Subject: Air-driven training glove for a paralysed hand

Hello,

We supply hand-therapy modules to builders of mirror-therapy systems, who sell them to clinics and homes. We need a soft, air-driven glove that opens and closes a limp left hand after a stroke or spinal injury, copying the patient's sound hand. We expect to take 5,000 a year and aim to pay about 120 dollars each, with hose and plug.

Each digit follows its own command. The fingers bend 80° at the knuckle, 90° at the middle joint and 60° at the end joint, and the thumb 55° and 60°, at 45° per second. Each fingertip carries 0.1 kg anywhere in that range. The glove must also straighten the digits, and go slack when the air is let out.

From index to little finger, our hand form has 30, 45, 46 and 33 mm from knuckle to middle joint, and 29, 29, 30 and 26 mm from there to the end joint. The thumb has 38 mm between its two joints. Digits are 17 to 23 mm wide and the wrist is 56 by 42 mm. One carer must be able to put the glove on a hand that can't help.

Patients pick things up, so nothing hard may lie on the palm side. With the air off, nothing on the digits may stand more than 25 mm above the cloth. The limit on the arm is 180 g, including the first 0.2 m of hose.

Our desk unit has one port per digit and gives 0.8 bar, or 0.5 bar of vacuum, and never more than 1 bar. The hose is 1.5 m of 4 x 2.5 mm tubes. The socket takes a keyed, latched 14 mm nose with five ports on a 9 mm circle. A 10 N tug on the hose must stop at the wrist.

Nothing electric may be on the glove. It gets sweaty, is wiped with soap solution, and should last 100,000 closings.

Regards

# The design

## What 0.1 kg on a fingertip asks

The ring finger is the worst case. Held straight, its pad lies 46 + 30 + 18 mm ahead of the knuckle's hinge and 16 mm below it, so 95 mm away. The knuckle needs 0.98 N × 95 mm = 0.093 N m. Air at 0.8 bar has to give that under a height of 25 mm.

## Where the air should push

| Choice | Option | At the brief's limits | Result |
|---|---|---|---|
| Drive | Air muscles and tendons | 230° of finger travel on a 10 mm lever is 40 mm; a muscle that shortens by a quarter is 160 mm long and lies on the forearm | Too long for a glove |
| | One long bellows per digit | 94 mm at a pitch of 2.2 mm is 43 folds; those over bone turn no joint | Wasted air and bulk |
| | A short bellows over each joint | 19 folds on a long finger | Chosen |
| Hinge | Pins beside the joint | The digits close side by side and leave no room for plates between them | Too wide |
| | Glove cloth alone | 7.1 N of thrust pushes the last bracket off the fingertip | Slides |
| | A tape under each bellows | The tape takes the thrust and only a couple reaches the finger | Chosen |

The woven polyester tape, 6 x 0.5 mm, joins the feet of the two brackets and bends over the wearer's own joint. There is no pin to line up. As a knuckle rises, the stretch cloth lets the row slide along the digit.

## A bellows on a 14 mm lever

A 16 mm bellows with 9 mm roots has a mean diameter of 11.9 mm at the middle of its wall, so 0.08 MPa × 111 mm² = 8.9 N. With its axis 10 mm above the foot, it would give 8.9 × 10.25 = 91 N mm, which is too little. At 14 mm it gives 127 N mm, and the crests stand 22.4 mm above the cloth.

| Joint | Thrust at 0.8 bar | Torque at rest | At half stroke | Needed, digit straight |
|---|---|---|---|---|
| Finger knuckle | 8.9 N | 0.127 N m | 0.11 | 0.093 |
| Middle joint | 8.9 N | 0.127 N m | 0.10 to 0.11 | 0.050 |
| End joint | 7.1 N | 0.102 N m | 0.07 | 0.023 |
| Thumb, both | 10.5 N | 0.149 N m | 0.13 | 0.058 and 0.025 |

The folds' spring takes the difference. At a knuckle it is about 31 N mm per radian × 0.63 = 20 N mm at half stroke.

The posts lean 4° toward their bellows, so a vented joint rests 8° bent. Index, middle finger and thumb rest more bent, so five of their bellows are moulded to a curve. Under vacuum, a finger bellows pulls with 4.5 to 5.6 N. The tapes go slack, and the row draws the digit straight between its closed tip and the strapped cuff. In the three curved finger bellows, seven crests of 1.6 mm need 11.2 mm, but the posts of a straight joint leave about 9.5 mm there. They touch about 5° too early. At the four fingers' end joints, five crests need 8 mm and have about 7.1 mm, so they touch about 2° too early. Before release all these crests must get slimmer, or the joints must rest less bent.

## Folds for sweat and bending

The bellows are polyether TPU of 80 Shore A with a 0.6 mm wall. Polyethylene would yield in the folds, and polyester TPU ages faster in sweat and soap. Blow moulding can't keep an even wall in folds 3.5 mm deep at a pitch of 2.2 mm. They are therefore injection moulded on a core that comes apart. Four moulds serve all fourteen joints.

Each neck snaps into a 9 mm eye. A collar or end cap pressed in afterwards squeezes the neck's wall from 1 to 0.8 mm, which seals and locks it without glue.

## Brackets that stay upright

At 1 bar, a thumb bellows pushes with 13.1 N. Where a post meets its foot, two legs of 1.8 x 1 mm carry 13.1 × 13.5 / 0.6 = 295 MPa. Soft 304 sheet can yield from about 205 MPa, so the brackets are 420 stainless, hardened after bending, which then yields above 1,000 MPa.

The joint spacing sets three spans between eyes: 15, 19 and 32 mm. On the ring finger, 32 + 2 × 6.9 mm gives its 46 mm. The price aim rules out machining the 19 brackets that hold a glove's bellows. One post form on several feet suits a progressive die at 95,000 a year.

A moulded plate, 13 mm wide, covers each foot and spreads the couple.

## Getting a limp hand in

Back and palm are cut digit by digit, so that each piece can be set over its own part of the hand. Each digit ends in a closed knitted stall. The black sleeve behind them has a 27 mm vent on the little finger's side. It opens together with the cuff, which is an open band; a strap then draws the cuff shut.

## Five lines to fourteen bellows

With one port per digit, its bellows are in series. At 45°/s a finger takes 0.785 rad/s × 14.25 mm × 311 mm² = 3.5 ml/s. That costs about 0.1 kPa in 1.5 m of 2.5 mm bore, so the standard tube is enough.

On the back of the hand each line meets a barbed union and a soft 5.5 x 3 mm silicone branch. No branch bends tighter than two diameters. The five lines pass a grommet in a steel ring on the cuff. A cable tie ahead of it takes a tug.

## Pieces and how they are made

| Pieces | Material | Process | What it asks of the shape |
|---|---|---|---|
| Backs, palms, sleeve | Stretch laminate 1 mm, neoprene cloth 1.2 mm | Die cutting, set on a hand last | Butted, flatlocked seams on the laminate |
| Stalls | Knitted fabric | Seamless knitting, set on a last | Closed, rounded tip |
| Cuff, strap, tongue, hook tab | Neoprene cloth, lined cloth, hook tape | Die cutting | Flat blanks, then bent |
| 14 bellows | TPU | Injection moulding | Neck wide enough to release the core |
| 23 collars, 5 caps | LDPE | Injection moulding | One pin, two slides |
| 19 carriers, hose post | Stainless 420, 1 mm | Stamping | 1.5 mm inside bends |
| 20 base plates | ABS | Injection moulding | No undercuts |
| Tubes, barbs, grommets, tie, spiral wrap, plug, tape, thread | Various | Bought | Standard sizes |

## From open cloth to tested glove

1. Sew the backs to the back of the sleeve, and the stalls to the backs.
2. With the palm still open, lay tapes, carriers and plates, and stitch through all of them.
3. Close the palm, then add the cuff with its hook tab and hose post.
4. Working toward the tip, snap in bellows, press in collars and push on link tubes.
5. Fit branches, unions, lines, tie and plug, then test each digit with pressure and vacuum.
6. Sew on the strap and its tongue.

With the strap open, all five unions are within reach, and tubes pull off their barbs there. Carriers are stitched for good, so a torn glove is exchanged at the plug.

## Check against the brief

| Target | Verdict |
|---|---|
| 5,000 a year | Dies, moulds and knitting suit the made pieces; sewing and assembly stay handwork, still to be timed for about 20 gloves a working day |
| 120 dollars | Not costed; shared posts, four bellows moulds and bought tube serve it, but pieces and handwork must be priced before release |
| Separate digits | Missed in part: each has its own line, but one moved alone can meet its neighbour before it is fully bent |
| Hose, socket | Met: five 4 x 2.5 mm lines, the first 0.2 m of 1.5 m drawn; keyed 14 mm nose with latch groove, ports on a 9 mm circle |
| Unit's pressures | Tightness at 1 bar and at 0.5 bar of vacuum to be tested |
| Bending ranges | To be tested |
| 45°/s | To be tested with the desk unit; the line costs about 0.1 kPa |
| 0.1 kg at each fingertip | Missed in the full fist; to be tested from open to half stroke, where the knuckle's 107 N mm against 93 leaves little for the finger's own weight |
| Straightens, goes slack | Straightening to be tested, once the three curved finger bellows and the four at the end joints have room for their crests; slack met, at 8 to 32° per joint |
| Hand form | Met: joint spacing within 1 mm, 17 to 23 mm inside the digits, wrist 56 by 42 mm |
| One carer | To be tested |
| Nothing hard on the palm side | Met: cloth only |
| 25 mm height | Met: 22.4 mm |
| 180 g | To be tested; estimate 160 g |
| 10 N tug | To be tested at the tie, the grommet and the cuff's stitches; the post sees 71 MPa |
| Nothing electric | Met |
| Sweat, soap, 100,000 closings | To be tested |

The weak end is the full fist. The folds stiffen as they open, and I estimate 0.033, 0.013 and 0.008 N m at the ring finger's three joints. The load there asks 0.033, 0.034 and 0.023, so a loaded fist stops short. More folds would help, but would lengthen each bellows over the short bones. So before release the finger bellows must get deeper folds, sized and tried for 0.1 kg in the full fist. The height limit leaves 25 - 22.4 = 2.6 mm above the crests, but deeper folds cost room between the fingers and make the core harder to release.

Two more points stay open. Nothing guides the folds, so against a blocked finger a bellows arches outward by some millimetres. It needs a guide, unless a trial at 1 bar shows that the arch neither kinks nor wears the folds. Moved alone, the ring finger may touch the little finger's cloth in its last 10°, and the index finger the resting thumb about 37° from rest. The control should bend neighbouring fingers together and draw the thumb straight before the index finger closes past it, which is still to be tried. That departs from one command per digit, so the buyer must answer before release: may the desk unit move a digit out of its neighbour's way? The deeper folds, the room for the finger bellows' crests, a guide and this control of neighbouring digits aren't in the model yet.

design.py (build123d, millimetres) builds the pieces and their assembly, and ends with product, the parts list, where each made piece names the folder of its shop programs. Its other words: bodies: what moves as one, the first standing still; joins: how the copies of a body hold; joints: a tree, each at 0 in the pose drawn; order: each copy with the way it comes from, and how far; show: about six seconds of the product at work; stands: false if it is held, hung or bolted down; slings: cloth or cord fast to two bodies; in_place: wound, tied or threaded where it sits; yearly: how many are made in a year; spec: the ratings, loads, sizes and flows of such a product; drives: what moves each axis; tools: tool points with their payload. Part 1 of 2:

FILE: design.py
"""Pneumatic hand rehabilitation glove, left hand: fourteen bellows on five air lines."""
import math
from bisect import bisect
from collections import namedtuple
from functools import cache
from itertools import accumulate

from build123d import *


# ---- Skeleton. A link's origin lies on the underside of its carrier, below the rear eye; x points to the wrist, z off the back of the hand.
# A joint's actuator is a bellows between the heads of two posts and a restraint tape between their feet. The tape takes the whole thrust and is the hinge,
# so the bellows opens like a fan, and all that reaches glove and finger is a couple on the two base plates. As the knuckles rise under the tapes, the stretch cloth lets the row slide along the digit.
FINGER, THUMB = {"MCP": 80, "PIP": 90, "DIP": 60}, {"MCP": 55, "IP": 60}  # degrees of flexion from the straight digit
# at: the eye that holds a digit's first bellows; spans: from eye to eye on each carrier
# sway: the carriers fan out over the arch of the hand, but the fingers close side by side, and bellows and tape follow them by so many degrees
Digit = namedtuple("Digit", "at yaw pitch roll sway spans joints bellows")
DIGITS = {
    "little": Digit((28, -35, 32.5), 17.5, -6.5, 78, -21, (19, 19, 15), FINGER, ("Joint", "Joint", "Tip")),
    "ring": Digit((10.5, -30, 51), -0.5, -0.5, 63, -5, (19, 32, 19), FINGER, ("Joint", "Joint", "Tip")),
    "middle": Digit((4, -14.5, 69.5), 0, 4, 50, 7, (19, 32, 19), FINGER, ("Joint", "Curved", "Tip")),
    "index": Digit((5, 4.5, 89), 4, 13.5, 43, 17, (19, 19, 19), FINGER, ("Curved", "Curved", "Tip")),
    "thumb": Digit((26, 72, 84.5), -32, 8, -25, 0, (19, 19), THUMB, ("Thumb", "Thumb")),
}
EYE_Z = 14  # the bellows' axis
TAPE_W, TAPE_T, TAPE_LAP, TAPE_BEND = 6, 0.5, 7.3, 12  # polyester tape that doesn't stretch; each end is heat-sealed, and bonded and stitched under a foot
SEAT = 0.15 - TAPE_T  # crown of the cloth, which the tape dents

# ---- Bellows: polyether TPU of 80 Shore A. Each neck snaps into the eye of a post; then a collar is pressed into it, which seals and locks it there.
Bellows = namedtuple("Bellows", "crest folds pitch root bend")
BELLOWS = {
    "Joint": Bellows(16, 7, 2.2, 9, 0),
    "Curved": Bellows(16, 7, 2.2, 9, 18),  # the same folds, moulded to the curve in which the index and middle fingers rest
    "Tip": Bellows(14.5, 5, 2.1, 8, 0),  # few folds for its stroke, so their roots lie deeper
    "Thumb": Bellows(16, 9, 2.6, 11, 24),
}
BELLOWS_WALL, GROOVE_R = 0.6, 0.2
CREST_R = BELLOWS_WALL + GROOVE_R  # on a straight digit the crests touch, and stop it from bending backward
FAN_R = 6  # the folds of a curved bellows fan out about a line this far under its axis
TPU_MODULUS, FOLD_GIVE, TIP_GIVE = 15, 0.7, 0.92  # MPa, as a plate; the share of a flat flank's stiffness that a round fold has at half its stroke, and a fold of a tip bellows
NECK_BORE, BEAD_D, BEAD_LAND, BEAD_L, NOSE_D = 7, 10, 0.4, 1.3, 8.4  # the neck fills the eye, and its bead lies behind the post
SHANK_D, ROOT_R, LIP_R = 7.4, 0.3, 0.15  # the seal: between shank and eye the neck's wall is squeezed from 1 to 0.8
LIP_D, LIP_LAND, LIP_L, LEAD_D = 7.8, 0.3, 0.9, 6.9  # a lip with a lead-in at each end: a collar goes into the wetted neck from either side, and is caught both ways
COLLAR_T = BEAD_L + LIP_L
STEM_L, BORE_DRAFT = 13, 0.015  # the spigot of the thumb's first collar is a bare stem; the taper of a spigot's bore
Barb = namedtuple("Barb", "shank crest tip bore length")
SPIGOT, UNION_BARB, LINE_BARB, BARB_L = Barb(3.5, 4, 2.9, 1.8, 4.5), Barb(3.2, 3.7, 2.7, 1.6, 5), Barb(2.6, 3, 2.3, 1.6, 4), 2

# ---- Carriers and base plates
SHEET, SHEET_BEND = 1, 1.5
POST_LEAN = 4  # each post leans toward its bellows, so a vented finger rests slightly bent
RING_D, EYE_D = 12, 9  # an eye's punched edge is rounded by tumbling
LEGS, WINDOW, WINDOW_R, FOOT_R = 9, 5.4, 0.6, 2
BAR, BAR_DROP = 1.2, 10  # the cross bar that ties a post's legs, and its place under the eye
WINDOW_BACK = 2.6  # the lower window runs through the bend, this far into the foot
TIP_SPAN, HOSE_SPAN = 15, 19  # a single post's foot takes the base plate of a carrier with this span
STITCH_D, STITCH_PITCH, STITCH_X = 1.5, 3.6, 5.6  # near each end, plate, foot, tape and glove are stitched through like a button
STITCH_W, STITCH_T = 1, 0.4  # the bundle of six turns of thread in a pair of holes, sunk in the plate
HOSE_RING_D, HOSE_EYE_D, HOSE_EYE_Z = 16, 13, 10
PLATE_W, PLATE_T, PLATE_END, PLATE_R, PLATE_EDGE = 13, 1.5, 2.8, 1.5, 0.5  # a flat, stiff plate covers each foot from post to post
PLATE_PLAY = 0.3  # beside the foot, which lies in a channel of its underside
Post = namedtuple("Post", "ring eye height lean windows")
FINGER_POST, HOSE_RING = Post(RING_D, EYE_D, EYE_Z, POST_LEAN, True), Post(HOSE_RING_D, HOSE_EYE_D, HOSE_EYE_Z, 0, False)

# ---- The glove: closed all round, of stretch laminate. Its seams are butted and flatlocked, so that no allowance lies on the skin.
CLOTH, KNIT, WRAP_T, CUFF_T, TAB_T = 1.5, 1, 1.2, 2.5, 2
TRIM = 2.5  # how far a stall's last runs on past its rim
SEAM = Pos(0, 8, 57) * Rot(X=57) * Rot(Y=-12) * Pos(22, 0, 0)  # where the pink cloth meets the black
Girth = namedtuple("Girth", "width depth")  # outside
FLATS, FULLNESS = {1: 7, -1: 4}, 0.6  # the flat of a digit's back (1) and of its palm (-1); how full the shoulders beside them are
# A stall is the closed end of a digit. rim: x of its seam on the link that it starts on; girths: there, at the end joint and at the pad; tip: how far it ends beyond the last eye.
Stall = namedtuple("Stall", "link rim girths tip")
STALLS = {
    "Little": Stall(2, -7.5, (Girth(21, 19), Girth(20, 17.5), Girth(19, 15.5)), 18),
    "Finger": Stall(2, 6, (Girth(20, 20), Girth(19.5, 18), Girth(19, 16)), 22),
    "Thumb": Stall(2, 9.5, (Girth(22, 20), Girth(21, 19), Girth(20, 17)), 19),
}
TIP_ROUND = 9  # the length of a rounded tip
Cover = namedtuple("Cover", "stall girths")  # girths: at the black cloth, and at each joint behind the stall
COVERS = {
    "little": Cover("Little", (Girth(21, 23), Girth(21, 23), Girth(22, 21))),
    "ring": Cover("Finger", (Girth(21, 26), Girth(21, 25))),
    "middle": Cover("Finger", (Girth(20, 27), Girth(20, 26))),
    "index": Cover("Finger", (Girth(22, 27), Girth(22, 25))),
    "thumb": Cover("Thumb", (Girth(28, 28), Girth(25, 24))),
}
# Between two neighbours back and palm run on as webs. crotch: how far it lies behind each one's stall; crease: the length behind it over which the webs sink and meet;
# fork: the length ahead of it over which the digits round off; rise: how far the hand lifts the back's web; seam: the digit along whose plates that web is sewn.
Web = namedtuple("Web", "crotch crease fork rise seam")
WEBS = {
    ("little", "ring"): Web((4, 14), 9, 4, -0.5, "ring"),
    ("ring", "middle"): Web((4, 8), 10, 3, -0.5, "middle"),
    ("middle", "index"): Web((19, 8), 9, 5, -0.5, "middle"),
    ("index", "thumb"): Web((21, 27), 22, 20, 3, "thumb"),
}
WEB_SAG, WEB_SEAM = 0.2, PLATE_W / 2 + 0.7  # the share of its way down that a web has sunk where the crease begins; from a crown to the seam beside it
KNUCKLE_R = 5  # a bend is rounded over this length each way
ROW_STEP, ROW_POINTS, WIDE_STEP, CLOTH_FIT = 1, 15, 3, 0.03  # between the rows of a digit; from its crown to a seam; between those of wrap and stalls; how near a panel runs to its rows
THREAD, ZIGZAG_W, ZIGZAG_PITCH, ZIGZAGS = 0.3, 3, 1.2, 3  # the pink stitches across the black cloth's seam; only their runs between the plates are drawn
STITCH_RUNS = [("little", 0.7), ("ring", 0.95), ("middle", 0.95)]  # how far down a digit's shoulder, toward the thumb, each lies
ARCH = ((0.12, 1, 0.5), (0.28, 3, 2), (0.48, 5, 5), (0.74, 8, 6))  # the hand's rows: share of the way to the wrist, how often the outline at the seam is smoothed, the swell behind the thumb's web

# The black wrap is a sleeve: a back, which bears the five root carriers
WRAP = SEAM * Rot(X=-30)  # seen along z of this frame, the side seams are the hand's outline
WRAP_LAP, WRAP_POINTS = 8, 49  # it is sewn this far into the cuff
VENT_L, VENT_W = 27, 1.5  # on the little finger's side the seam ends in a bar tack, and the vent behind it opens with the cuff to let the hand in
STRAP = Pos(108, 9, 48.5) * Rot(Z=-6) * Rot(X=40) * Rot(Z=-8)  # the frame of the wrist
Oval = namedtuple("Oval", "y z half_width half_height")
WRIST = Oval(-1, -0.5, 28, 21)
WRIST_PHASE = -22  # degrees from the crown at which the middle finger's line meets the wrist
CUFF_FRONT, CUFF_REAR = -41, 1


def round_wrist(*degrees):
    """Corners (y, z, radius) of a run that touches the wrist at these angles. They count from the thumb's side over the back."""
    on_oval = lambda turn: Vector(WRIST.half_width * math.cos(math.radians(turn)), WRIST.half_height * math.sin(math.radians(turn)))
    spots = [on_oval(degrees[0]), *(p for a, b in zip(degrees, degrees[1:]) for p in (on_oval((a + b) / 2) / math.cos(math.radians(b - a) / 2), on_oval(b)))]
    radius = lambda p, q, r: 0.92 * min((q - p).length, (r - q).length) / math.tan(math.radians((q - p).get_angle(r - q)) / 2)
    corners = [(spots[0], 0), *((spots[k], radius(*spots[k - 1:k + 2])) for k in range(1, len(spots), 2))]
    return [(WRIST.y + p.X, WRIST.z + p.Y, round(r)) for p, r in corners]


# A band is cut flat and bent round: its inner face's corners (y, z, radius), x of its front and rear edge, the rear edge's slant, its corners' radii.
Band = namedtuple("Band", "thick corners front rear slant rounds")
# The cuff is an open band. Its end on the back runs out as a flap over the opening.
CUFF = Band(CUFF_T, [*round_wrist(-155, -128, -50, 50, 120), (-27.5, 12.3, 20), (-33.2, -7, 0)], CUFF_FRONT, CUFF_REAR, -0.15, (0, 0, 3, 3))
# The strap is sewn under that flap, draws it shut, passes under the wrist and closes on the hook tab
WRIST_STRAP = Band(CLOTH, [(-28.8, 2.6, 0), (-36.9, -24.8, 18), (85.7, -24.8, 24.4), (-11, 40.3, 30), (-39, 34.2, 30), (-56, 0, 0)], -37, -8.5, -0.13, (2, 2, 16, 2))
# A lobe is cut flat and rolled to one radius about x. at: the middle of its underside, in the strap's frame; the radii of its front and its other corners;
# wing: length and width of a piece that runs on from its rear toward the thumb's side; notch: those of a cut in its other rear corner.
Lobe = namedtuple("Lobe", "thick at radius length width front rear wing notch")
TONGUE = Lobe(CLOTH, Pos(-39.5, -24, 39) * Rot(X=14), 38, 22, 28, 11, 9, None, None)  # sewn on the strap's front edge
HOOK_TAB = Lobe(TAB_T, Pos(-37.5, 1, 23.6) * Rot(X=-3), 34, 44, 26, 12.5, 2, (21, 8), (5.5, 10.5))  # the strap's loop lining closes on its wing, and its notch clears the hose post's plate

# ---- Air lines, in the strap's frame
TUBE_D, LINK_BORE, BRANCH_BORE = 5.5, 3.5, 3  # the soft branches have the thicker wall, against kinks and vacuum
LINE_D, LINE_BORE = 4, 2.5  # standard pneumatic tube 4 x 2.5
Grommet = namedtuple("Grommet", "bore hole outer")
INLET_GROMMET, HOSE_GROMMET, GROMMET_LIP = Grommet(6, EYE_D, 12), Grommet(10, HOSE_EYE_D, 16), 1.5
TIE_W, TIE_T, TIE_BITE, TIE_HEAD, TIE_CLOCK = 2.5, 1, 0.35, (4, 3.5), 108  # drawn tight round the lines ahead of the grommet, it takes a pull on the hose
UNION_D, UNION_FLANGE = 5, 2  # a plain reducer with a barb on each side of its flange
CONNECTOR_X, CONNECTOR_FLANGE = 5.5, 1  # this far ahead of a finger's inlet ring, a straight one joins the branch tube to a clear stub, and leaves it free to bend in the grommet
SLEEVE_D, SLEEVE_L = 7, 6  # pushed up over the barb after the tube is on, the elastic sleeve clamps it
Route = namedtuple("Route", "branch union toward line clock")  # branch and line: points on the way; clock: its place in the bundle
# No branch bends tighter than two diameters, and the thumb's passes under the index finger's.
ROUTES = {
    "little": Route([(-47.5, -47.5, 18)], (-44, -41.5, 21), (2, 7.5, 5.5), [(-35.5, -22.5, 31.5), (-22, -16, 29)], -144),
    "ring": Route([], (-54.5, -33.5, 33.5), (7, 7, -0.5), [(-36, -17.5, 34.5), (-15.5, -15, 32.5)], -72),
    "middle": Route([], (-62.5, -25, 31), (9, 1.5, -4), [(-35.5, -18.5, 24.5), (-23, -12, 31)], 0),
    "thumb": Route([(-66, 32.5, 8.5), (-70, 19, 22.5), (-76.5, 4, 25)], (-65, -15, 28), (9.5, -3, 0), [(-37.5, -17, 30), (-22, -7.5, 32.5)], 72),
    "index": Route([], (-62, -9, 32), (9.5, -3.5, -0.5), [(-31, -10, 27.5), (-22, -7, 27.5)], 144),
}
BUNDLE_R = 3.45
HOSE_POST = STRAP * Pos(-4, -8.5, 21.9) * Rot(X=12)
PLUG_D, PLUG_L, PLUG_NOSE_D, PLUG_NOSE_L, PLUG_R, FAN_L = 19, 16, 14, 9, 4.5, 15  # the lines fan out to its barbs
LATCH_X, LATCH_W, LATCH_DEPTH, PLUG_LEAD = 2, 1.5, 0.8, 0.5  # the socket's latch drops into a groove of the nose, and holds its flat end on an NBR gasket
HOSE_WAY = [(112, -19.5, 64), (129, -29, 58.5), (141, -40, 50.5), (148, -56, 40.5), (149, -80, 31), (147, -114, 20), (146, -150, 11.5), (146, -175, PLUG_D / 2)]  # 0.2 m of its 1.5 m
SPIRAL_START, SPIRAL_PITCH, SPIRAL_W, SPIRAL_T = 20, 10, 9, 0.8


def point(frame, x=0, y=0, z=0):
    return (frame * Pos(x, y, z)).position


def mix(a, b, share):
    return a + (b - a) * share


def ahead(frame):
    return -frame.x_axis.direction


def eye(link, span=0):
    """The eye of a carrier's rear post, or of the front post that stands span ahead of it."""
    return link * Pos(-span, 0, EYE_Z) * Rot(Y=-POST_LEAN if span else POST_LEAN)


def fold_places(kind):
    """The frames of a bellows' crests, from the face of its rear post forward."""
    _, folds, pitch, _, bend = BELLOWS[kind]
    step = Pos(-pitch / 2, 0, -FAN_R) * Rot(Y=-bend / (folds - 1)) * Pos(-pitch / 2, 0, FAN_R)
    return list(accumulate([step] * (folds - 1), lambda at, on: at * on, initial=Pos(-CREST_R, 0, 0)))


def rest(kind):
    """Degrees of flexion with the line vented."""
    return 2 * POST_LEAN + BELLOWS[kind].bend


def across_bellows(kind):
    """From the eye of a bellows' rear post to that of its front post."""
    return Pos(-SHEET / 2, 0, 0) * fold_places(kind)[-1] * Pos(-CREST_R - SHEET / 2, 0, 0)


def to_hinge(kind):
    """Along a foot, from under its eye to the middle of the restraint."""
    half = math.radians(rest(kind) / 2)
    return across_bellows(kind).position.length / 2 / math.cos(half) - (EYE_Z + TAPE_T / 2) * math.tan(half)


@cache
def frames(name):
    """The frames of a digit's links, from the back of the hand to the tip, and of the hinges between them."""
    d = DIGITS[name]
    links, joints = [Pos(d.at) * Rot(Z=d.yaw) * Rot(Y=d.pitch) * Rot(X=d.roll) * Pos(d.spans[0], 0, -EYE_Z)], []
    for span, kind in zip(d.spans, d.bellows):
        joints.append(links[-1] * Pos(-span - to_hinge(kind), 0, -TAPE_T / 2) * Rot(Y=-rest(kind) / 2))
        links.append(eye(links[-1], span) * across_bellows(kind) * eye(Location()).inverse())
    return links, joints


def mean_d(kind):
    return (BELLOWS[kind].crest + BELLOWS[kind].root) / 2 - BELLOWS_WALL


def thrust(kind, bar):
    """Newtons."""
    return bar / 10 * math.pi / 4 * mean_d(kind) ** 2


def torque(kind, bar, degrees):
    """N m about the restraint, so many degrees on from rest: the thrust, less the spring of the folds."""
    crest, folds, _, root, _ = BELLOWS[kind]
    give = TIP_GIVE if kind == "Tip" else FOLD_GIVE
    rate, lever = give * TPU_MODULUS * (2 * BELLOWS_WALL / (crest - root)) ** 3 * math.pi * mean_d(kind) / (2 * folds), EYE_Z + TAPE_T / 2
    return (thrust(kind, bar) * lever - rate * (lever ** 2 + mean_d(kind) ** 2 / 8) * math.radians(degrees)) / 1000


# ---- The actuators
@cache
def half_fold(crest_d, pitch, root, depth):
    """From a crest to the next root, as a solid that lies depth under the outside."""
    crest, groove = Vector(0, crest_d / 2 - CREST_R), Vector(-pitch / 2, root / 2 + GROOVE_R)
    normal = (groove - crest).normalized().rotate(Axis.Z, -math.degrees(math.acos((CREST_R + GROOVE_R) / (groove - crest).length)))
    top, bottom = CREST_R - depth, GROOVE_R + depth
    with BuildPart() as part:
        with BuildSketch():
            with BuildLine():
                RadiusArc(crest + Vector(0, top), crest + normal * top, -top)
                Line(crest + normal * top, groove - normal * bottom)
                RadiusArc(groove - normal * bottom, groove - Vector(0, bottom), bottom)
                Polyline(groove - Vector(0, bottom), (groove.X, 0), (0, 0), crest + Vector(0, top))
            make_face()
        revolve(axis=Axis.X)
    return part.part


@cache
def end_fold(crest_d, depth, core_print):
    """From the last crest outward: the flat flank that thrusts on the post, then neck and bead, or under them the neck's bore."""
    rim, top, face = crest_d / 2 - CREST_R, CREST_R - depth, CREST_R + SHEET
    neck = [(top, EYE_D / 2), (face, EYE_D / 2), (face, BEAD_D / 2), (face + BEAD_LAND, BEAD_D / 2), (face + BEAD_L, NOSE_D / 2)]
    bore = [(top, NECK_BORE / 2), (face + BEAD_L + core_print, NECK_BORE / 2)]
    outline = bore if depth else neck
    with BuildPart() as part:
        with BuildSketch():
            with BuildLine():
                RadiusArc((0, rim + top), (top, rim), top)
                Polyline((top, rim), *outline, (outline[-1][0], 0), (0, 0), (0, rim + top))
            make_face()
        revolve(axis=Axis.X)
    return part.part


def bellows_form(kind, depth=0, core_print=0):
    """A bellows as a solid: its outside, or with depth the ribbed core that it is moulded on."""
    crest, folds, pitch, root, bend = BELLOWS[kind]
    places, half, end, about = fold_places(kind), half_fold(crest, pitch, root, depth), end_fold(crest, depth, core_print), Rot(Y=180)
    with BuildPart() as part:
        add([places[0] * end, *(at * half for at in places[:-1]), *(at * about * half for at in places[1:]), places[-1] * about * end])
        for at in places[:-1] if bend else []:
            with BuildSketch(Plane(at * Pos(-pitch / 2, 0, 0) * Rot(Y=90))):
                Circle(root / 2 - depth)
            revolve(axis=Axis(point(at, -pitch / 2, 0, -FAN_R), (0, -1, 0)), revolution_arc=bend / (folds - 1))
    return part.part


@cache
def make_bellows(kind):
    outside, core = bellows_form(kind), bellows_form(kind, BELLOWS_WALL, 1)
    with BuildPart() as part:
        add(outside)
        add(core, mode=Mode.SUBTRACT)
    return part.part


@cache
def make_restraint(kind):
    leg = Vector(to_hinge(kind) + TAPE_LAP, 0).rotate(Axis.Z, -rest(kind) / 2)
    with BuildPart() as part:
        with BuildSketch(Plane.XZ):
            with BuildLine():
                FilletPolyline((-leg.X, leg.Y), (0, 0), (leg.X, leg.Y), radius=TAPE_BEND)
            trace(line_width=TAPE_T)
        extrude(amount=TAPE_W / 2, both=True)
    return part.part


def collar_rim():
    """The outline, as (radius, z) from the post's outer face, that a collar and an end cap share: a shank between two lips."""
    lip = lambda z, way: [(SHANK_D / 2, z), (LIP_D / 2, z), (LIP_D / 2, z + way * LIP_LAND), (LEAD_D / 2, z + way * LIP_L)]
    return [*reversed(lip(-SHEET - BELLOWS_WALL, -1)), *lip(BEAD_L, 1)]


def collar_recess():
    """The outline of the hollow that keeps their walls even, from its floor to its mouth."""
    return [(LEAD_D / 2 - 1.1, COLLAR_T - 1.2), (LEAD_D / 2 - 0.9, collar_rim()[0][1])]


def shank_corners():
    return [(radius, z) for radius, z in collar_rim() if radius == SHANK_D / 2]


def nearest(sketch, *spots):
    return [sketch.vertices().sort_by_distance((*spot, 0))[0] for spot in spots]


def barb(size, root):
    """The outline of a tube's spigot, from its root to the bore."""
    tip = root + size.length
    return [(size.shank / 2, root), (size.shank / 2, tip - BARB_L - 0.3), (size.crest / 2, tip - BARB_L), (size.tip / 2, tip), (size.bore / 2, tip)]


@cache
def make_collar(length=SPIGOT.length):
    with BuildPart() as part:
        with BuildSketch(Plane.XZ) as outline:
            Polygon((SPIGOT.bore / 2 + BORE_DRAFT * length, collar_recess()[0][1]), *collar_recess(), *collar_rim(), *barb(SPIGOT._replace(length=length), COLLAR_T), align=None)
            fillet(nearest(outline, (SPIGOT.shank / 2, COLLAR_T), collar_recess()[0]), ROOT_R)
            fillet(nearest(outline, *shank_corners()), LIP_R)
        revolve(axis=Axis.Z)
    return part.part


@cache
def make_end_cap():
    with BuildPart() as part:
        with BuildSketch(Plane.XZ) as outline:
            Polygon((0, collar_recess()[0][1]), *collar_recess(), *collar_rim(), (0, COLLAR_T), align=None)
            fillet(nearest(outline, collar_recess()[0]), ROOT_R)
            fillet(nearest(outline, *shank_corners()), LIP_R)
        revolve(axis=Axis.Z)
    return part.part


def post_root(post):
    """How far ahead of the eye a post meets its foot, how far before that corner the bend begins, and the flat length from there to the eye."""
    lean, rise = math.radians(post.lean), post.height - SHEET / 2
    tangent = (SHEET_BEND + SHEET / 2) * math.tan(math.pi / 4 - lean / 2)
    return rise * math.tan(lean), tangent, rise / math.cos(lean) - tangent


def post_face(post):
    """A post above its bend, about its eye: a ring on two legs."""
    stem = post_root(post)[2]
    with BuildSketch() as face:
        Rectangle(LEGS, stem, align=(Align.CENTER, Align.MAX))
        if post.windows:
            Rectangle(WINDOW, BAR_DROP - BAR / 2, align=(Align.CENTER, Align.MAX), mode=Mode.SUBTRACT)
        Circle(post.ring / 2)
        fillet(face.vertices().filter_by_position(Axis.Y, 0.1 - stem, -1), WINDOW_R)
        Circle(post.eye / 2, mode=Mode.SUBTRACT)
    return face.sketch


def stitch_rows(span):
    """Where a foot and its base plate have a pair of holes."""
    return [-STITCH_X, STITCH_X - span]


def foot_length(span, posts):
    return span if posts == 2 else span - PLATE_END


def carrier(span, posts, post):
    """A foot along -x with a post bent up at its rear end, or at both ends."""
    (corner, _, stem), face, length = post_root(post), post_face(post), foot_length(span, posts)
    ends = [Location(), Pos(-length, 0, 0) * Rot(Z=180)][:posts]
    eyes = [end * Pos(0, 0, post.height) * Rot(Y=post.lean) for end in ends]
    run = [(0, post.height), (-corner, SHEET / 2), *([(corner - length, SHEET / 2), (-length, post.height)] if posts == 2 else [(-length - 1, SHEET / 2)])]
    with BuildPart() as part:
        with BuildSketch(Plane.XZ):
            with BuildLine():
                FilletPolyline(*run, radius=SHEET_BEND + SHEET / 2)
                offset(amount=SHEET / 2, kind=Kind.INTERSECTION)
            make_face()
        extrude(amount=LEGS / 2, both=True)
        for at in eyes:
            split(bisect_by=Plane(at * Pos(0, 0, -stem)), keep=Keep.BOTTOM)
        if posts == 1:
            split(bisect_by=Plane.YZ.offset(-length), keep=Keep.TOP)
            fillet(part.edges().filter_by(Axis.Z).group_by(Axis.X)[0], FOOT_R)
        with Locations(*[(x, 0, SHEET) for x in stitch_rows(span)]), GridLocations(0, STITCH_PITCH, 1, 2):
            Hole(STITCH_D / 2)
        for end, at in zip(ends, eyes):
            upright = Plane(at.position, at.y_axis.direction, at.x_axis.direction)
            with BuildSketch(upright):
                add(face)
            extrude(amount=SHEET / 2, both=True)
            if post.windows:
                with BuildSketch(upright.offset(SHEET)):
                    with Locations((0, -BAR_DROP - BAR / 2)):
                        RectangleRounded(WINDOW, post.height, WINDOW_R, align=(Align.CENTER, Align.MAX))
                extrude(amount=WINDOW_R - SHEET - WINDOW_BACK, mode=Mode.SUBTRACT)
                with BuildSketch(Plane(end * Pos(-corner, 0, 0))):
                    RectangleRounded(WINDOW_BACK, WINDOW, WINDOW_R, align=(Align.MAX, Align.CENTER))
                extrude(amount=SHEET, mode=Mode.SUBTRACT)
    return part.part


@cache
def make_carrier(span):
    return carrier(span, 2, FINGER_POST)


@cache
def make_tip_carrier():
    return carrier(TIP_SPAN, 1, FINGER_POST)


def make_hose_post():
    return carrier(HOSE_SPAN, 1, HOSE_RING)


@cache
def make_base_plate(span):
    top = SHEET + PLATE_T
    with BuildPart() as part:
        with BuildSketch(Plane.XY.offset(SEAT)), Locations((-span / 2, 0)):
            RectangleRounded(span - 2 * PLATE_END, PLATE_W, PLATE_R)
        extrude(amount=top - SEAT)
        fillet(part.faces().sort_by(Axis.Z)[-1].edges(), PLATE_EDGE)
        with BuildSketch(Plane.YZ), Locations((0, SHEET)):
            RectangleRounded(LEGS + 2 * PLATE_PLAY, top, PLATE_PLAY, align=(Align.CENTER, Align.MAX))
        extrude(amount=-span, mode=Mode.SUBTRACT)
        with Locations(*[(x, 0, top) for x in stitch_rows(span)]):
            Box(STITCH_W, STITCH_PITCH, 2 * STITCH_T, mode=Mode.SUBTRACT)
            with GridLocations(0, STITCH_PITCH, 1, 2):
                Hole(STITCH_D / 2)
    return part.part


@cache
def make_foot_stitch():
    """Round all that lies between a pair of holes: plate, foot, tape and cloth."""
    top, bottom = SHEET + PLATE_T - STITCH_T, SEAT - KNIT
    with BuildPart() as part:
        with BuildSketch(Plane.YZ), Locations((0, (top + bottom) / 2)):
            RectangleRounded(STITCH_PITCH - STITCH_D + 2 * STITCH_T, top - bottom + 2 * STITCH_T, STITCH_T)
            Rectangle(STITCH_PITCH - STITCH_D, top - bottom, mode=Mode.SUBTRACT)
        extrude(amount=STITCH_W / 2, both=True)
    return part.part


# ---- Bands: cut flat and bent round
def legs(band):
    """A band's run: for each corner, where its arc begins and ends on the inner face, the way out of that face there, its turn and its radius."""
    spots, run = [Vector(0, y, z) for y, z, _ in band.corners], []
    for k, (p, (_, _, radius)) in enumerate(zip(spots, band.corners)):
        before = (p - spots[k - 1] if k else spots[1] - p).normalized()
        after = (spots[k + 1] - p).normalized() if k < len(spots) - 1 else before
        turn = math.atan2(before.cross(after).X, before.dot(after))
        back = radius * math.tan(turn / 2)
        run.append((p - before * back, p + after * back, before.cross(Axis.X.direction), after.cross(Axis.X.direction), turn, radius))
    return run


def bent(band):
    run = legs(band)
    with BuildPart() as part:
        with BuildSketch(Plane.YZ.offset(band.front)):
            with BuildLine():
                flat = lambda p: (p.Y, p.Z)
                for out in (0, band.thick):
                    for (a, b, u, v, turn, radius), following in zip(run, run[1:]):
                        if radius:
                            RadiusArc(flat(a + u * out), flat(b + v * out), -(radius + out))
                        Line(flat(b + v * out), flat(following[0] + v * out))
                for a, _, u, *_ in (run[0], run[-1]):
                    Line(flat(a), flat(a + u * band.thick))
            make_face()
        extrude(amount=band.rear - band.front + (20 if band.slant else 0))
        if band.slant:
            split(bisect_by=Plane((band.rear, 0, 0), z_dir=(1, -band.slant, 0)), keep=Keep.BOTTOM)
        tips = [a + u * band.thick / 2 + Vector(x, 0, 0) for a, _, u, *_ in (run[0], run[-1]) for x in (band.front, band.rear + band.slant * a.Y)]
        for tip, radius in zip(tips, band.rounds):
            if radius:
                fillet(min(part.edges(), key=lambda e: (e @ 0.5 - tip).length), radius)
    return part.part


def make_cuff():
    return bent(CUFF)


def make_wrist_strap():
    return bent(WRIST_STRAP)


def lobe_outline(lobe):
    with BuildSketch() as outline:
        Rectangle(lobe.length, lobe.width)
        if lobe.wing:
            with Locations((lobe.length / 2, lobe.width / 2)):
                Rectangle(*lobe.wing, align=(Align.MAX, Align.MIN))
        if lobe.notch:
            with Locations((lobe.length / 2, -lobe.width / 2)):
                Rectangle(*lobe.notch, align=(Align.MAX, Align.MIN), mode=Mode.SUBTRACT)
        front, *others = outline.vertices().group_by(Axis.X)
        for corners, radius in ((front, lobe.front), *((corners, lobe.rear) for corners in others)):
            fillet(nearest(outline, *((v.X, v.Y) for v in corners)), radius)
    return outline.sketch


def make_lobe(lobe):
    arch = Face.extrude(Edge.make_circle(lobe.radius, Plane((-lobe.length, 0, -lobe.radius), (0, 1, 0), (1, 0, 0)), 10, 170), (2 * lobe.length, 0, 0))
    underside = (arch & extrude(lobe_outline(lobe), amount=lobe.radius, both=True)).face()
    with BuildPart() as part:
        thicken(underside, lobe.thick, normal_override=(0, 0, 1))
    return part.part


# ---- The glove's shell: rows of points round the hand and its digits, in the frame of the seam
def evened(rows, step):
    """Rows at even steps on smooth ribs through the given ones."""
    run = [0, *accumulate(sum((q - p).length for p, q in zip(a, b)) / len(a) for a, b in zip(rows, rows[1:]))]
    near = [(max(i - 1, 0), min(i + 1, len(rows) - 1)) for i in range(len(rows))]
    rates = [[(q - p) / (run[j] - run[i]) for p, q in zip(rows[i], rows[j])] for i, j in near]
    count, out = round(run[-1] / step), []
    for s in (run[-1] * n / count for n in range(count + 1)):
        i = min(bisect(run, s), len(rows) - 1) - 1
        h = run[i + 1] - run[i]
        t = (s - run[i]) / h
        out.append([mix(p, q, t * t * (3 - 2 * t)) + (u * (1 - t) - v * t) * (h * t * (1 - t)) for p, q, u, v in zip(rows[i], rows[i + 1], rates[i], rates[i + 1])])
    return out


def centre(row):
    return sum(row, Vector()) / len(row)


def skin(rows, seams):
    """A smooth solid through closed rows of points: a back and a palm, which meet in a side seam at two points of each row."""
    count = len(rows[0])
    steps = [sum((row[(k + 1) % count] - row[k]).length for row in rows) ** 0.7 / len(rows) for k in range(count)]

    def panel(row, first, last):
        spots = [row[k % count] for k in range(first - 1, last + 2)]
        run = [0, *accumulate(steps[k % count] for k in range(first - 1, last + 1))]
        rate = lambda i, j: (spots[j] - spots[i]) / (run[j] - run[i])
        return Edge.make_spline(spots[1:-1], [mix(rate(0, 2), rate(1, 2), 0.1), mix(rate(-3, -1), rate(-3, -2), 0.1)], parameters=run[1:-1], scale=False)

    return Solid.make_loft([Wire([panel(row, *seams), panel(row, seams[1], seams[0] + count)]) for row in rows])


def bezier(spots, t):
    """The point at t on the smooth curve that these points draw out."""
    while len(spots) > 1:
        spots = [mix(p, q, t) for p, q in zip(spots, spots[1:])]
    return spots[0]


def ease(share):
    share = min(max(share, 0), 1)
    return share * share * (3 - 2 * share)


def lengths(spots):
    return [0, *accumulate((q - p).length for p, q in zip(spots, spots[1:]))]


def along(run, s):
    """Between which two steps of a run s lies, and how far; it may lie beyond either end."""
    i = min(max(bisect(run, s), 1), len(run) - 1) - 1
    return i, (s - run[i]) / (run[i + 1] - run[i])


def spread(spots, count, start=0, end=None):
    """Points at even steps along a line of points."""
    run = lengths(spots)
    return [mix(spots[i], spots[i + 1], t) for k in range(count) for i, t in [along(run, mix(start, end or run[-1], k / (count - 1)))]]


def section(at, girth):
    """Six points round a digit, by face and side: the edges of the back's flat (face 1), the flanks (0) and the edges of the palm's flat (-1). Side 1 lies toward the thumb."""
    return {face: {side: point(at, 0, side * FLATS.get(face, girth.width) / 2, (face - 1) * girth.depth / 2) for side in (-1, 1)} for face in (1, 0, -1)}


def free_shoulder(six, face, side, flank=None):
    """The four points that draw out the curve from the edge of a flat to a flank."""
    edge, flank = six[face][side], flank or six[0][side]
    out, up = (edge - six[face][-side]).normalized(), centre(six[face].values()) - centre(six[0].values())
    return [edge, edge + out * (flank - edge).dot(out) * FULLNESS, flank + up * FULLNESS, flank]


def stall_at(name):
    stall = STALLS[COVERS[name].stall]
    return frames(name)[0][stall.link] * Pos(stall.rim, 0, SEAT)


@cache
def sections(name):
    """A digit's sections at the black cloth, at each joint and at its stall, and how far along the crown each lies. Those on the hand lie parallel to the seam."""
    (links, joints), (stall, girths) = frames(name), COVERS[name]
    places = [SEAM.inverse() * at for at in (links[0] * Pos(0, 0, SEAT), *(at * Pos(0, 0, SEAT + TAPE_T / 2) for at in joints[:len(girths) - 1]), stall_at(name))]
    sixes = [section(at, girth) for at, girth in zip(places, (*girths, STALLS[stall].girths[0]))]
    for k, x in enumerate([0, places[1].position.X][:1 + (name != "thumb")]):
        way = places[k].x_axis.direction
        sixes[k] = {face: {side: p - way * ((p.X - x) / way.X) for side, p in pair.items()} for face, pair in sixes[k].items()}
    return sixes, lengths([centre(six[1].values()) for six in sixes])


def cover_length(name):
    return sections(name)[1][-1]


@cache
def section_at(name, s):
    """The section at s along the crown, with the bends rounded."""
    sixes, run = sections(name)
    near = [along(run, s + min(KNUCKLE_R, abs(s)) * k / 4) for k in range(-4, 5)]
    return {face: {side: centre([mix(sixes[i][face][side], sixes[i + 1][face][side], t) for i, t in near]) for side in (-1, 1)} for face in (1, 0, -1)}


def web_beside(name, side):
    """The web on one side of a digit, the digit beyond it, and how far along each of the two the crotch lies."""
    for pair, web in WEBS.items():
        if pair[side < 0] == name:
            return web, pair[side > 0], *[cover_length(digit) - back for digit, back in zip(pair, web.crotch)][::side]
    return None, None, 0, 0


def shoulder(name, s, face, side):
    """The four points of the curve from a flat to the middle of the web beside it, or ahead of the crotch to the flank."""
    six, (web, other, crotch, facing) = section_at(name, s), web_beside(name, side)
    if not web:
        return free_shoulder(six, face, side)
    if s >= crotch:
        gap, share = section_at(other, facing)[0][-side] - section_at(name, crotch)[0][side], min((s - crotch) / web.fork, 1)
        return free_shoulder(six, face, side, six[0][side] + gap * ((1 - share) ** 2 / 2))
    far = section_at(other, s / crotch * facing)
    edge, beyond, meeting = six[face][side], far[face][-side], mix(six[0][side], far[0][-side], 0.5)
    out, back, across = (edge - six[face][-side]).normalized(), (beyond - far[face][side]).normalized(), beyond - edge
    middle = mix(edge, beyond, 0.5) + (out + back) * (across.length / 8)
    middle += Vector(side, 0, 0).cross(across).normalized() * (web.rise if face > 0 else 0)
    crease = ease(1 - (1 - s / crotch) * (crotch + facing) / 2 / web.crease)
    middle = mix(middle, meeting, mix(WEB_SAG * s / crotch, 1, crease))
    return [mix(p, q, crease) for p, q in zip([edge, edge + out * (across.length / 5), middle - across / 5, middle], free_shoulder(six, face, side, middle))]


def crown_to(name, s, face, side):
    """Points from the middle of a flat to the end of its shoulder."""
    spots = shoulder(name, s, face, side)
    return [centre(section_at(name, s)[face].values()), *(bezier(spots, k / 20) for k in range(21))]


def to_seam(name, s, face, side):
    """The same as far as the seam, which on the back runs beside one digit's plates, and from there down into the crotch."""
    own, (web, other, crotch, facing) = crown_to(name, s, face, side), web_beside(name, side)
    if not web or face < 0 or s >= crotch:
        return own
    whole = own + crown_to(other, s / crotch * facing, face, -side)[-2::-1]
    run, aside = lengths(whole), ease((1 - s / crotch) * (crotch + facing) / 2 / web.crease - 0.7)
    return spread(whole, 4 * ROW_POINTS, 0, mix(run[len(own) - 1], WEB_SEAM if web.seam == name else run[-1] - WEB_SEAM, aside))


def panel_at(name, face):
    """The frame of a digit's back or palm: on its first joint, z out of the cloth."""
    return frames(name)[1][0] * Rot(X=90 - 90 * face)


def lined(outer, thick):
    """The rows of a panel's inner face, which eases round the fold of a crotch."""
    near = lambda line, k, reach=1: line[min(k + reach, len(line) - 1)] - line[max(k - reach, 0)]
    ribs = list(zip(*outer))
    return [[p - near(row, k).cross(near(ribs[k], i, 3)).normalized() * thick for k, p in enumerate(row)] for i, row in enumerate(outer)]


def moved(rows, frame):
    return [[point(frame.inverse() * SEAM, *p) for p in row] for row in rows]


@cache
def panel_rows(name, face):
    """The rows of a digit's back (1) or palm (-1) on its outer and on its inner face, from the black cloth to the stall."""
    count = round(cover_length(name) / ROW_STEP)
    half = lambda k, side: spread(to_seam(name, cover_length(name) * k / count, face, side), ROW_POINTS)
    outer = moved([half(k, -face)[:0:-1] + half(k, face) for k in range(count + 1)], panel_at(name, face))
    return outer, lined(outer, KNIT)


def cloth(outer_rows, inner_rows):
    outer, inner = (Face.make_surface_from_array_of_points(rows, CLOTH_FIT) for rows in (outer_rows, inner_rows))
    hems = [Face.make_surface_from_curves(*edges) for edges in zip(outer.edges(), inner.edges())]
    with BuildPart() as part:
        add(Solid(Shell([outer, *hems, inner])))
    return part.part


def make_panel(name, face):
    return cloth(*panel_rows(name, face))


def stall_rows(kind, wall=0):
    """Closed rows round a stall, wall under its outside, in the frame of its rim. The last ones round off the tip."""
    name = next(name for name, cover in COVERS.items() if cover.stall == kind)
    (_, _, (rim, knuckle, pad), tip), (links, joints), home = STALLS[kind], frames(name), stall_at(name).inverse()
    end = home * links[-1] * Pos(TIP_ROUND - tip, 0, SEAT)
    joint = home * joints[-1] * Pos(0, 0, SEAT + TAPE_T / 2) if STALLS[kind].link < len(joints) else Pos(end.position / 2)

    def ring(at, girth):
        six = section(at * Pos(0, 0, -wall), Girth(girth.width - 2 * wall, girth.depth - 2 * wall))
        quarter = lambda face, side: spread([centre(six[face].values()), *(bezier(free_shoulder(six, face, side), k / 20) for k in range(21))], 6)
        return [*quarter(1, -1)[:0:-1], *quarter(1, 1)[:-1], *quarter(-1, 1)[:0:-1], *quarter(-1, -1)[:-1]]

    body = [ring(Location(), rim), ring(joint, knuckle), ring(end, pad)]
    rows = [[mix(p, q, k / count) for p, q in zip(a, b)] for a, b in zip(body, body[1:]) for count in [max(round((centre(b) - centre(a)).length / WIDE_STEP), 1)] for k in range(count)]
    middle = centre(body[-1])
    return rows + [[mix(middle, p, math.cos(turn)) + ahead(end) * ((TIP_ROUND - wall) * math.sin(turn)) for p in body[-1]] for turn in map(math.radians, (0, 17, 34, 51, 68, 84))]


def stall_last(kind, past=0):
    """The room in a stall, carried on past its rim."""
    rows = stall_rows(kind, KNIT)
    return skin([[p + Vector(past, 0, 0) for p in rows[0]], *rows], (0, len(rows[0]) // 2))


@cache
def make_stall(kind):
    rows = stall_rows(kind)
    with BuildPart() as part:
        add(skin(rows, (0, len(rows[0]) // 2)))
        add(stall_last(kind, TRIM), mode=Mode.SUBTRACT)
    return part.part


@cache
def make_seam_stitches():
    with BuildPart() as part:
        with BuildSketch():
            with BuildLine():
                Polyline(*[((-1) ** k * ZIGZAG_W / 2, (k - ZIGZAGS) * ZIGZAG_PITCH / 2) for k in range(2 * ZIGZAGS + 1)])
                offset(amount=THREAD / 2)
            make_face()
        extrude(amount=THREAD / 2, both=True)
    return part.part


def on_seam(name, t):
    """A frame on the rear edge of a digit's back, with y along that edge."""
    edge, following = (shoulder(name, s, 1, 1) for s in (0, ROW_STEP))
    back = bezier(edge, t) - bezier(following, t)
    return SEAM * Location(Plane(bezier(edge, t), back, back.cross(bezier(edge, t) - bezier(edge, t - 0.05))))


def eased(row, times):
    for _ in range(times):
        row = [(row[k - 1] + row[k] * 2 + row[(k + 1) % len(row)]) / 4 for k in range(len(row))]
    return row


@cache
def hand_outline():
    """Points round the hand at the seam, over the back from the little finger to the thumb and home along the palm, and which of them are the crowns."""
    row, crowns = [], {}
    for name in DIGITS:
        row += [bezier(shoulder(name, 0, 1, -1), t) for t in ((1, 0.7, 0.35) if name == "little" else (0.35,))]
        crowns[name] = len(row)
        row += [centre(section_at(name, 0)[1].values()), *(bezier(shoulder(name, 0, 1, 1), t) for t in ((0.35, 1) if name in ("little", "ring", "middle") else (0.3 - 0.15 * (name == "index"), 0.6, 1)))]
        row += [bezier(shoulder("thumb", 0, 1, -1), 0.6)] if name == "index" else []
    for name in reversed(DIGITS):
        row += [bezier(shoulder(name, 0, -1, 1), t) for t in {"thumb": (0.7, 0.35), "index": (0.5,)}.get(name, ())]
        row += [centre(section_at(name, 0)[-1].values()), *(bezier(shoulder(name, 0, -1, -1), t) for t in {"thumb": (0.5, 1), "little": (0.35, 0.7)}.get(name, (1,)))]
    return row, crowns


@cache
def hand_rows():
    """The rows of the hand from the pink cloth into the cuff, pulled up to the five carriers on its back."""
    front, crowns = hand_outline()
    count, soft = len(front), eased(front, 3)
    run = [0, *accumulate((soft[(k + 1) % count] - soft[k]).length for k in range(count))]
    turns = [math.radians(WRIST_PHASE) + math.tau * (s - run[crowns["middle"]]) / run[-1] for s in run[:-1]]
    wrist = [[point(SEAM.inverse() * STRAP, CUFF_FRONT + x, WRIST.y + WRIST.half_width * math.sin(t), WRIST.z + WRIST.half_height * math.cos(t)) for t in turns] for x in (0, WRAP_LAP / 2, WRAP_LAP)]
    rows, to_wrist = [front], STRAP.inverse() * SEAM
    for share, times, swell in ARCH:
        side_of = lambda p: mix(p.X, point(to_wrist, *p).X - CUFF_FRONT, share)
        crossing = lambda p, q: mix(p, q, side_of(p) / (side_of(p) - side_of(q)))
        row = [crossing(p, q) for p, q in zip(eased(front, times), wrist[0])]
        pulls = {}
        for name, d in DIGITS.items():
            link = SEAM.inverse() * frames(name)[0][0]
            for side in (-1, 0, 1):
                k = crowns[name] + side
                fore, aft = (point(link, x, side * LEGS / 2, SEAT - abs(side) * TAPE_T / 2) for x in (-d.spans[0], -1))
                pulls[k] = (crossing(fore, aft) if side_of(aft) > 0 else crossing(aft if aft.X > 0 else front[k], wrist[0][k])) - row[k]
        k = crowns["thumb"] - 2
        pulls[k] = mix(pulls[k - 3], pulls[k + 1], 0.75) + (row[k] - centre(row)).normalized() * swell
        held = sorted(pulls)
        pulls[held[-1] + 6] = pulls[held[0] - 6 + count] = Vector()
        held = sorted(pulls)
        for a, b in zip(held, [*held[1:], held[0] + count]):
            for k in range(a, b):
                row[k % count] += mix(pulls[a], pulls[b % count], (k - a) / (b - a))
        rows.append(eased(row, int(3 * share)))
    return evened([*rows, *wrist], WIDE_STEP)


def wrap_at(face):
    return WRAP * Rot(X=90 - 90 * face)


@cache
def wrap_rows(face):
    """The rows of the wrap's back (1) or palm (-1) on its outer and on its inner face, from the cuff to the pink cloth."""
    across, outer = (SEAM.inverse() * wrap_at(face)).y_axis.direction, []
    for n, row in enumerate(reversed(hand_rows())):
        ring = Edge.make_spline(row, periodic=True)
        first, last = (ring.param_at_point(ring.closest_points(centre(row) + across * far)[0]) for far in (-1000, 1000))
        if face < 0:
            last -= VENT_W * ease(1 - n * WIDE_STEP / VENT_L) / ring.length
        outer.append([ring @ ((first + (last - first) % 1 * k / (WRAP_POINTS - 1)) % 1) for k in range(WRAP_POINTS)])
    outer = moved(outer, wrap_at(face))
    return outer, lined(outer, WRAP_T)


def make_wrap(face):
    return cloth(*wrap_rows(face))


# ---- Bought tubes and fittings
def tube(path, outer, bore, frenet=True):
    with BuildPart() as part:
        with BuildSketch(Plane(path @ 0, z_dir=path % 0)):
            Circle(outer / 2)
            Circle(bore / 2, mode=Mode.SUBTRACT)
        sweep(path=path, is_frenet=frenet)
    return part.part


def curve(spots, start, end):
    return Edge.make_spline(spots, [start, end], parameters=[0, *accumulate((q - p).length for p, q in zip(spots, spots[1:]))], scale=False)


@cache
def make_link_tube(span):
    rear, front = eye(Location()), eye(Location(), span)
    return tube(Edge.make_tangent_arc(point(rear, -SHEET / 2 - COLLAR_T), ahead(rear), point(front, SHEET / 2 + COLLAR_T)), TUBE_D, LINK_BORE)


def connector_at(link):
    """On the rear face of the inlet connector's flange, z toward the finger."""
    return eye(link) * Pos(-CONNECTOR_X, 0, 0) * Rot(Y=-90)


@cache
def make_inlet_stub(span):
    start, first = connector_at(Location()), eye(Location(), span)
    return tube(curve([point(start, 0, 0, CONNECTOR_FLANGE), point(first, SHEET / 2 + COLLAR_T)], start.z_axis.direction, ahead(first)), TUBE_D, LINK_BORE, False)


def union_at(name):
    return STRAP * Location(Plane(ROUTES[name].union, z_dir=ROUTES[name].toward))

def make_branch_tube(name):
    """From a finger's inlet connector, or the thumb's stem, through the inlet grommet to its union."""
    link, union = STRAP.inverse() * frames(name)[0][0], STRAP.inverse() * union_at(name)
    if name == "thumb":
        start, tip = (point(eye(link, DIGITS[name].spans[0]), SHEET / 2 + COLLAR_T + STEM_L - x) for x in (SPIGOT.length, 0))
    else:
        start, tip = (point(connector_at(link), 0, 0, -x) for x in (0, UNION_BARB.length))
    free = curve([tip, *map(Vector, ROUTES[name].branch), union.position], (tip - start).normalized(), union.z_axis.direction)
    return tube(Wire([Edge.make_line(start, tip), free, Edge.make_line(union.position, point(union, 0, 0, SLEEVE_L))]), TUBE_D, BRANCH_BORE, False)


def fitting(seat, flange, outlet):
    """A barb for a branch tube, which ends at seat, a flange, and a second barb."""
    inlet = [(radius, seat - z) for radius, z in reversed(barb(UNION_BARB, 0))]
    with BuildPart() as part:
        with BuildSketch(Plane.XZ):
            Polygon(*inlet, (UNION_D / 2, seat), (UNION_D / 2, seat + flange), *barb(outlet, seat + flange), align=None)
        revolve(axis=Axis.Z)
    return part.part


@cache
def make_union():
    return fitting(SLEEVE_L, UNION_FLANGE, LINE_BARB)


@cache
def make_inlet_connector():
    return fitting(0, CONNECTOR_FLANGE, SPIGOT)


@cache
def make_sleeve():
    return tube(Edge.make_line((0, 0, 0), (0, 0, SLEEVE_L)), SLEEVE_D, TUBE_D)


@cache
def make_grommet(size):
    with BuildPart() as part:
        with BuildSketch() as outline:
            with Locations((0, size.bore / 2)):
                Rectangle(SHEET + 2 * GROMMET_LIP, (size.outer - size.bore) / 2, align=(Align.CENTER, Align.MIN))
            fillet(outline.vertices(), 1.1)
            with Locations((0, size.hole / 2)):
                Rectangle(SHEET, size.outer, align=(Align.CENTER, Align.MIN), mode=Mode.SUBTRACT)
        revolve(axis=Axis.X)
    return part.part


def make_cable_tie():
    inner = BUNDLE_R + LINE_D / 2 - TIE_BITE
    with BuildPart() as part:
        with BuildSketch(Plane.YZ):
            Circle(inner + TIE_T)
            with Locations((0, inner)):
                RectangleRounded(*TIE_HEAD, 0.5, align=(Align.CENTER, Align.MIN))
            Circle(inner, mode=Mode.SUBTRACT)
        extrude(amount=-TIE_W)
    return part.part


@cache
def hose_frames():
    """Frames 1 mm apart along the hose, x toward the plug, from the rear face of the wrist grommet."""
    start = HOSE_POST * Pos(SHEET / 2 + GROMMET_LIP, 0, HOSE_EYE_Z)
    way = curve([start.position, *map(Vector, HOSE_WAY)], start.x_axis.direction, Vector(0, -1, 0))
    up, count, out = start.z_axis.direction, round(way.length), []
    for k in range(count + 1):
        along = way % (k / count)
        up = (up - along * up.dot(along)).normalized()
        out.append(Location(Plane(way @ (k / count), along, up)))
    return out


def in_bundle(frame, name, x=0, radius=BUNDLE_R):
    return point(frame * Rot(X=-ROUTES[name].clock), x, 0, radius)


def make_line(name):
    """From a digit's union through the cable tie and the wrist grommet to the plug."""
    union, hose = STRAP.inverse() * union_at(name), [STRAP.inverse() * at for at in hose_frames()]
    tip, tie = point(union, 0, 0, SLEEVE_L + UNION_FLANGE + LINE_BARB.length), in_bundle(hose[0], name, -SHEET - 2 * GROMMET_LIP - TIE_W)
    bundled = [*(in_bundle(at, name) for at in hose[:-FAN_L:6]), in_bundle(hose[-1], name, 0, PLUG_R)]
    return tube(Wire([
        Edge.make_line(point(union, 0, 0, SLEEVE_L + UNION_FLANGE), tip),
        curve([tip, *map(Vector, ROUTES[name].line), tie], union.z_axis.direction, hose[0].x_axis.direction),
        Edge.make_line(tie, bundled[0]),
        curve(bundled, hose[0].x_axis.direction, hose[-1].x_axis.direction),
        Edge.make_line(bundled[-1], in_bundle(hose[-1], name, LINE_BARB.length, PLUG_R)),
    ]), LINE_D, LINE_BORE)


def make_spiral_wrap():
    hose, inner = [STRAP.inverse() * at for at in hose_frames()], BUNDLE_R + LINE_D / 2
    turns = range(SPIRAL_START, len(hose) - SPIRAL_W - FAN_L - 6)
    rims = [Edge.make_spline([point(hose[k + x] * Rot(X=360 * k / SPIRAL_PITCH), 0, 0, r) for k in turns], parameters=list(turns))
            for x, r in ((0, inner), (SPIRAL_W, inner), (SPIRAL_W, inner + SPIRAL_T), (0, inner + SPIRAL_T))]
    sides = [Face.make_surface_from_curves(rims[k - 1], rims[k]) for k in range(4)]
    ends = [Face.make_surface_from_curves(Edge.make_line(rims[0] @ t, rims[1] @ t), Edge.make_line(rims[3] @ t, rims[2] @ t)) for t in (0, 1)]
    return Solid(Shell(sides + ends))


def make_plug():
    """A keyed five-line plug for the desk unit's socket."""
    bores = [(p.Y, p.Z) for name in ROUTES for p in [in_bundle(Location(), name, 0, PLUG_R)]]
    with BuildPart() as nipple:
        with BuildSketch():
            Polygon((LINE_BARB.length, LINE_BARB.bore / 2), *[(LINE_BARB.length - z, radius) for radius, z in barb(LINE_BARB, 0)], align=None)
        revolve(axis=Axis.X)
    with BuildPart() as part:
        with BuildSketch(Plane.YZ.offset(LINE_BARB.length)):
            Circle(PLUG_D / 2)
        extrude(amount=PLUG_L)
        chamfer(part.edges().filter_by(GeomType.CIRCLE), 1)
        with BuildSketch(Plane.YZ.offset(LINE_BARB.length + PLUG_L)):
            Circle(PLUG_NOSE_D / 2)
            with Locations((0, PLUG_NOSE_D / 2)):
                Rectangle(2, 2)
        extrude(amount=PLUG_NOSE_L)
        chamfer(part.faces().sort_by(Axis.X)[-1].edges(), PLUG_LEAD)
        with BuildSketch(Plane.YZ.offset(LINE_BARB.length + PLUG_L + LATCH_X)):
            Circle(PLUG_D / 2)
            Circle(PLUG_NOSE_D / 2 - LATCH_DEPTH, mode=Mode.SUBTRACT)
        extrude(amount=LATCH_W, mode=Mode.SUBTRACT)
        with BuildSketch(Plane.YZ.offset(LINE_BARB.length)):
            with Locations(*bores):
                Circle(LINE_BARB.bore / 2)
        extrude(amount=PLUG_L + PLUG_NOSE_L, mode=Mode.SUBTRACT)
        with Locations(*[(0, *bore) for bore in bores]):
            add(nipple.part)
    return part.part


# ---- Where each copy goes, what it moves with, what holds it and when it is put
PLACES, BODIES = {}, {"hand": []}
JOINS, JOINTS, DRIVES, SLINGS, TOOLS, FLOWS, LOADS, BACK_STEPS, FITTING_STEPS, PALM_STEPS, CHAIN_STEPS, AIR_STEPS = ([] for _ in range(12))
PHALANGES = {2: ("base", "tip"), 3: ("base", "middle", "tip")}
WORK_BAR, MOST_BAR, HOSE_PULL = 0.8, 1.0, 10


def place(piece, at, body="hand"):
    PLACES.setdefault(piece, []).append(at)
    copy = f"{piece}-{len(PLACES[piece])}"
    BODIES.setdefault(body, []).append(copy)
    return copy


def put(copy, way, travel):
    return {"put": [copy], "from": list(way), "travel": travel}


def lay_carrier(piece, span, link, body, under):
    """A carrier and the base plate over its foot, stitched down through both. under: what lies beneath its rear and its front pair of holes."""
    copy, plate, up = place(piece, link, body), place(f"Base plate {span}", link, body), link.z_axis.direction
    stitches = [place("Foot stitch", link * Pos(x, 0, 0), body) for x in stitch_rows(span)]
    for stitch, layers in zip(stitches, under):
        JOINS.extend([[stitch, copy, "tie"], [stitch, plate, "tie"], *([stitch, layer, "sew"] for layer in layers)])
    JOINS.append([plate, copy, "glue"])
    return copy, [put(copy, up, 15), put(plate, up, 25), {"put": stitches, "in_place": "tied"}]


def lay_bellows(kind, rear, front, bodies, stem, cap):
    """A bellows, the collar in its rear neck, and the collar or end cap in its front neck."""
    bellows = place(f"{kind} bellows", rear * Pos(-SHEET / 2, 0, 0), bodies[1])
    inlet = place("Stem collar" if stem else "Collar", rear * Pos(SHEET / 2, 0, 0) * Rot(Y=90), bodies[0])
    outlet = place("End cap" if cap else "Collar", front * Pos(-SHEET / 2, 0, 0) * Rot(Y=-90), bodies[1])
    JOINS.extend([[inlet, bellows, "press"], [outlet, bellows, "press"]])
    return bellows, inlet, outlet


def lay_cover(name, bodies):
    """A digit's back, palm and stall. The palm goes on last, so that the carriers are stitched to an open back."""
    links, title = frames(name)[0], name.capitalize()
    back, palm = (place(f"{title} {word}", panel_at(name, face), bodies[len(COVERS[name].girths) - 2]) for word, face in (("back", 1), ("palm", -1)))
    stall = place(f"{COVERS[name].stall} stall", stall_at(name), bodies[len(COVERS[name].girths) - 1])
    SLINGS.extend([*([panel, "hand", bodies[len(COVERS[name].girths) - 1]] for panel in (back, palm)), [stall, *bodies[-2:]]])
    JOINS.extend([[back, hand_wrap, "sew"], [palm, wrap_palm, "sew"], [palm, back, "sew"], [stall, back, "sew"], [stall, palm, "sew"]])
    BACK_STEPS.extend([put(back, links[1].z_axis.direction, 15), put(stall, ahead(stall_at(name)), 15)])
    PALM_STEPS.append(put(palm, -links[1].z_axis.direction, 15))
    return back, stall
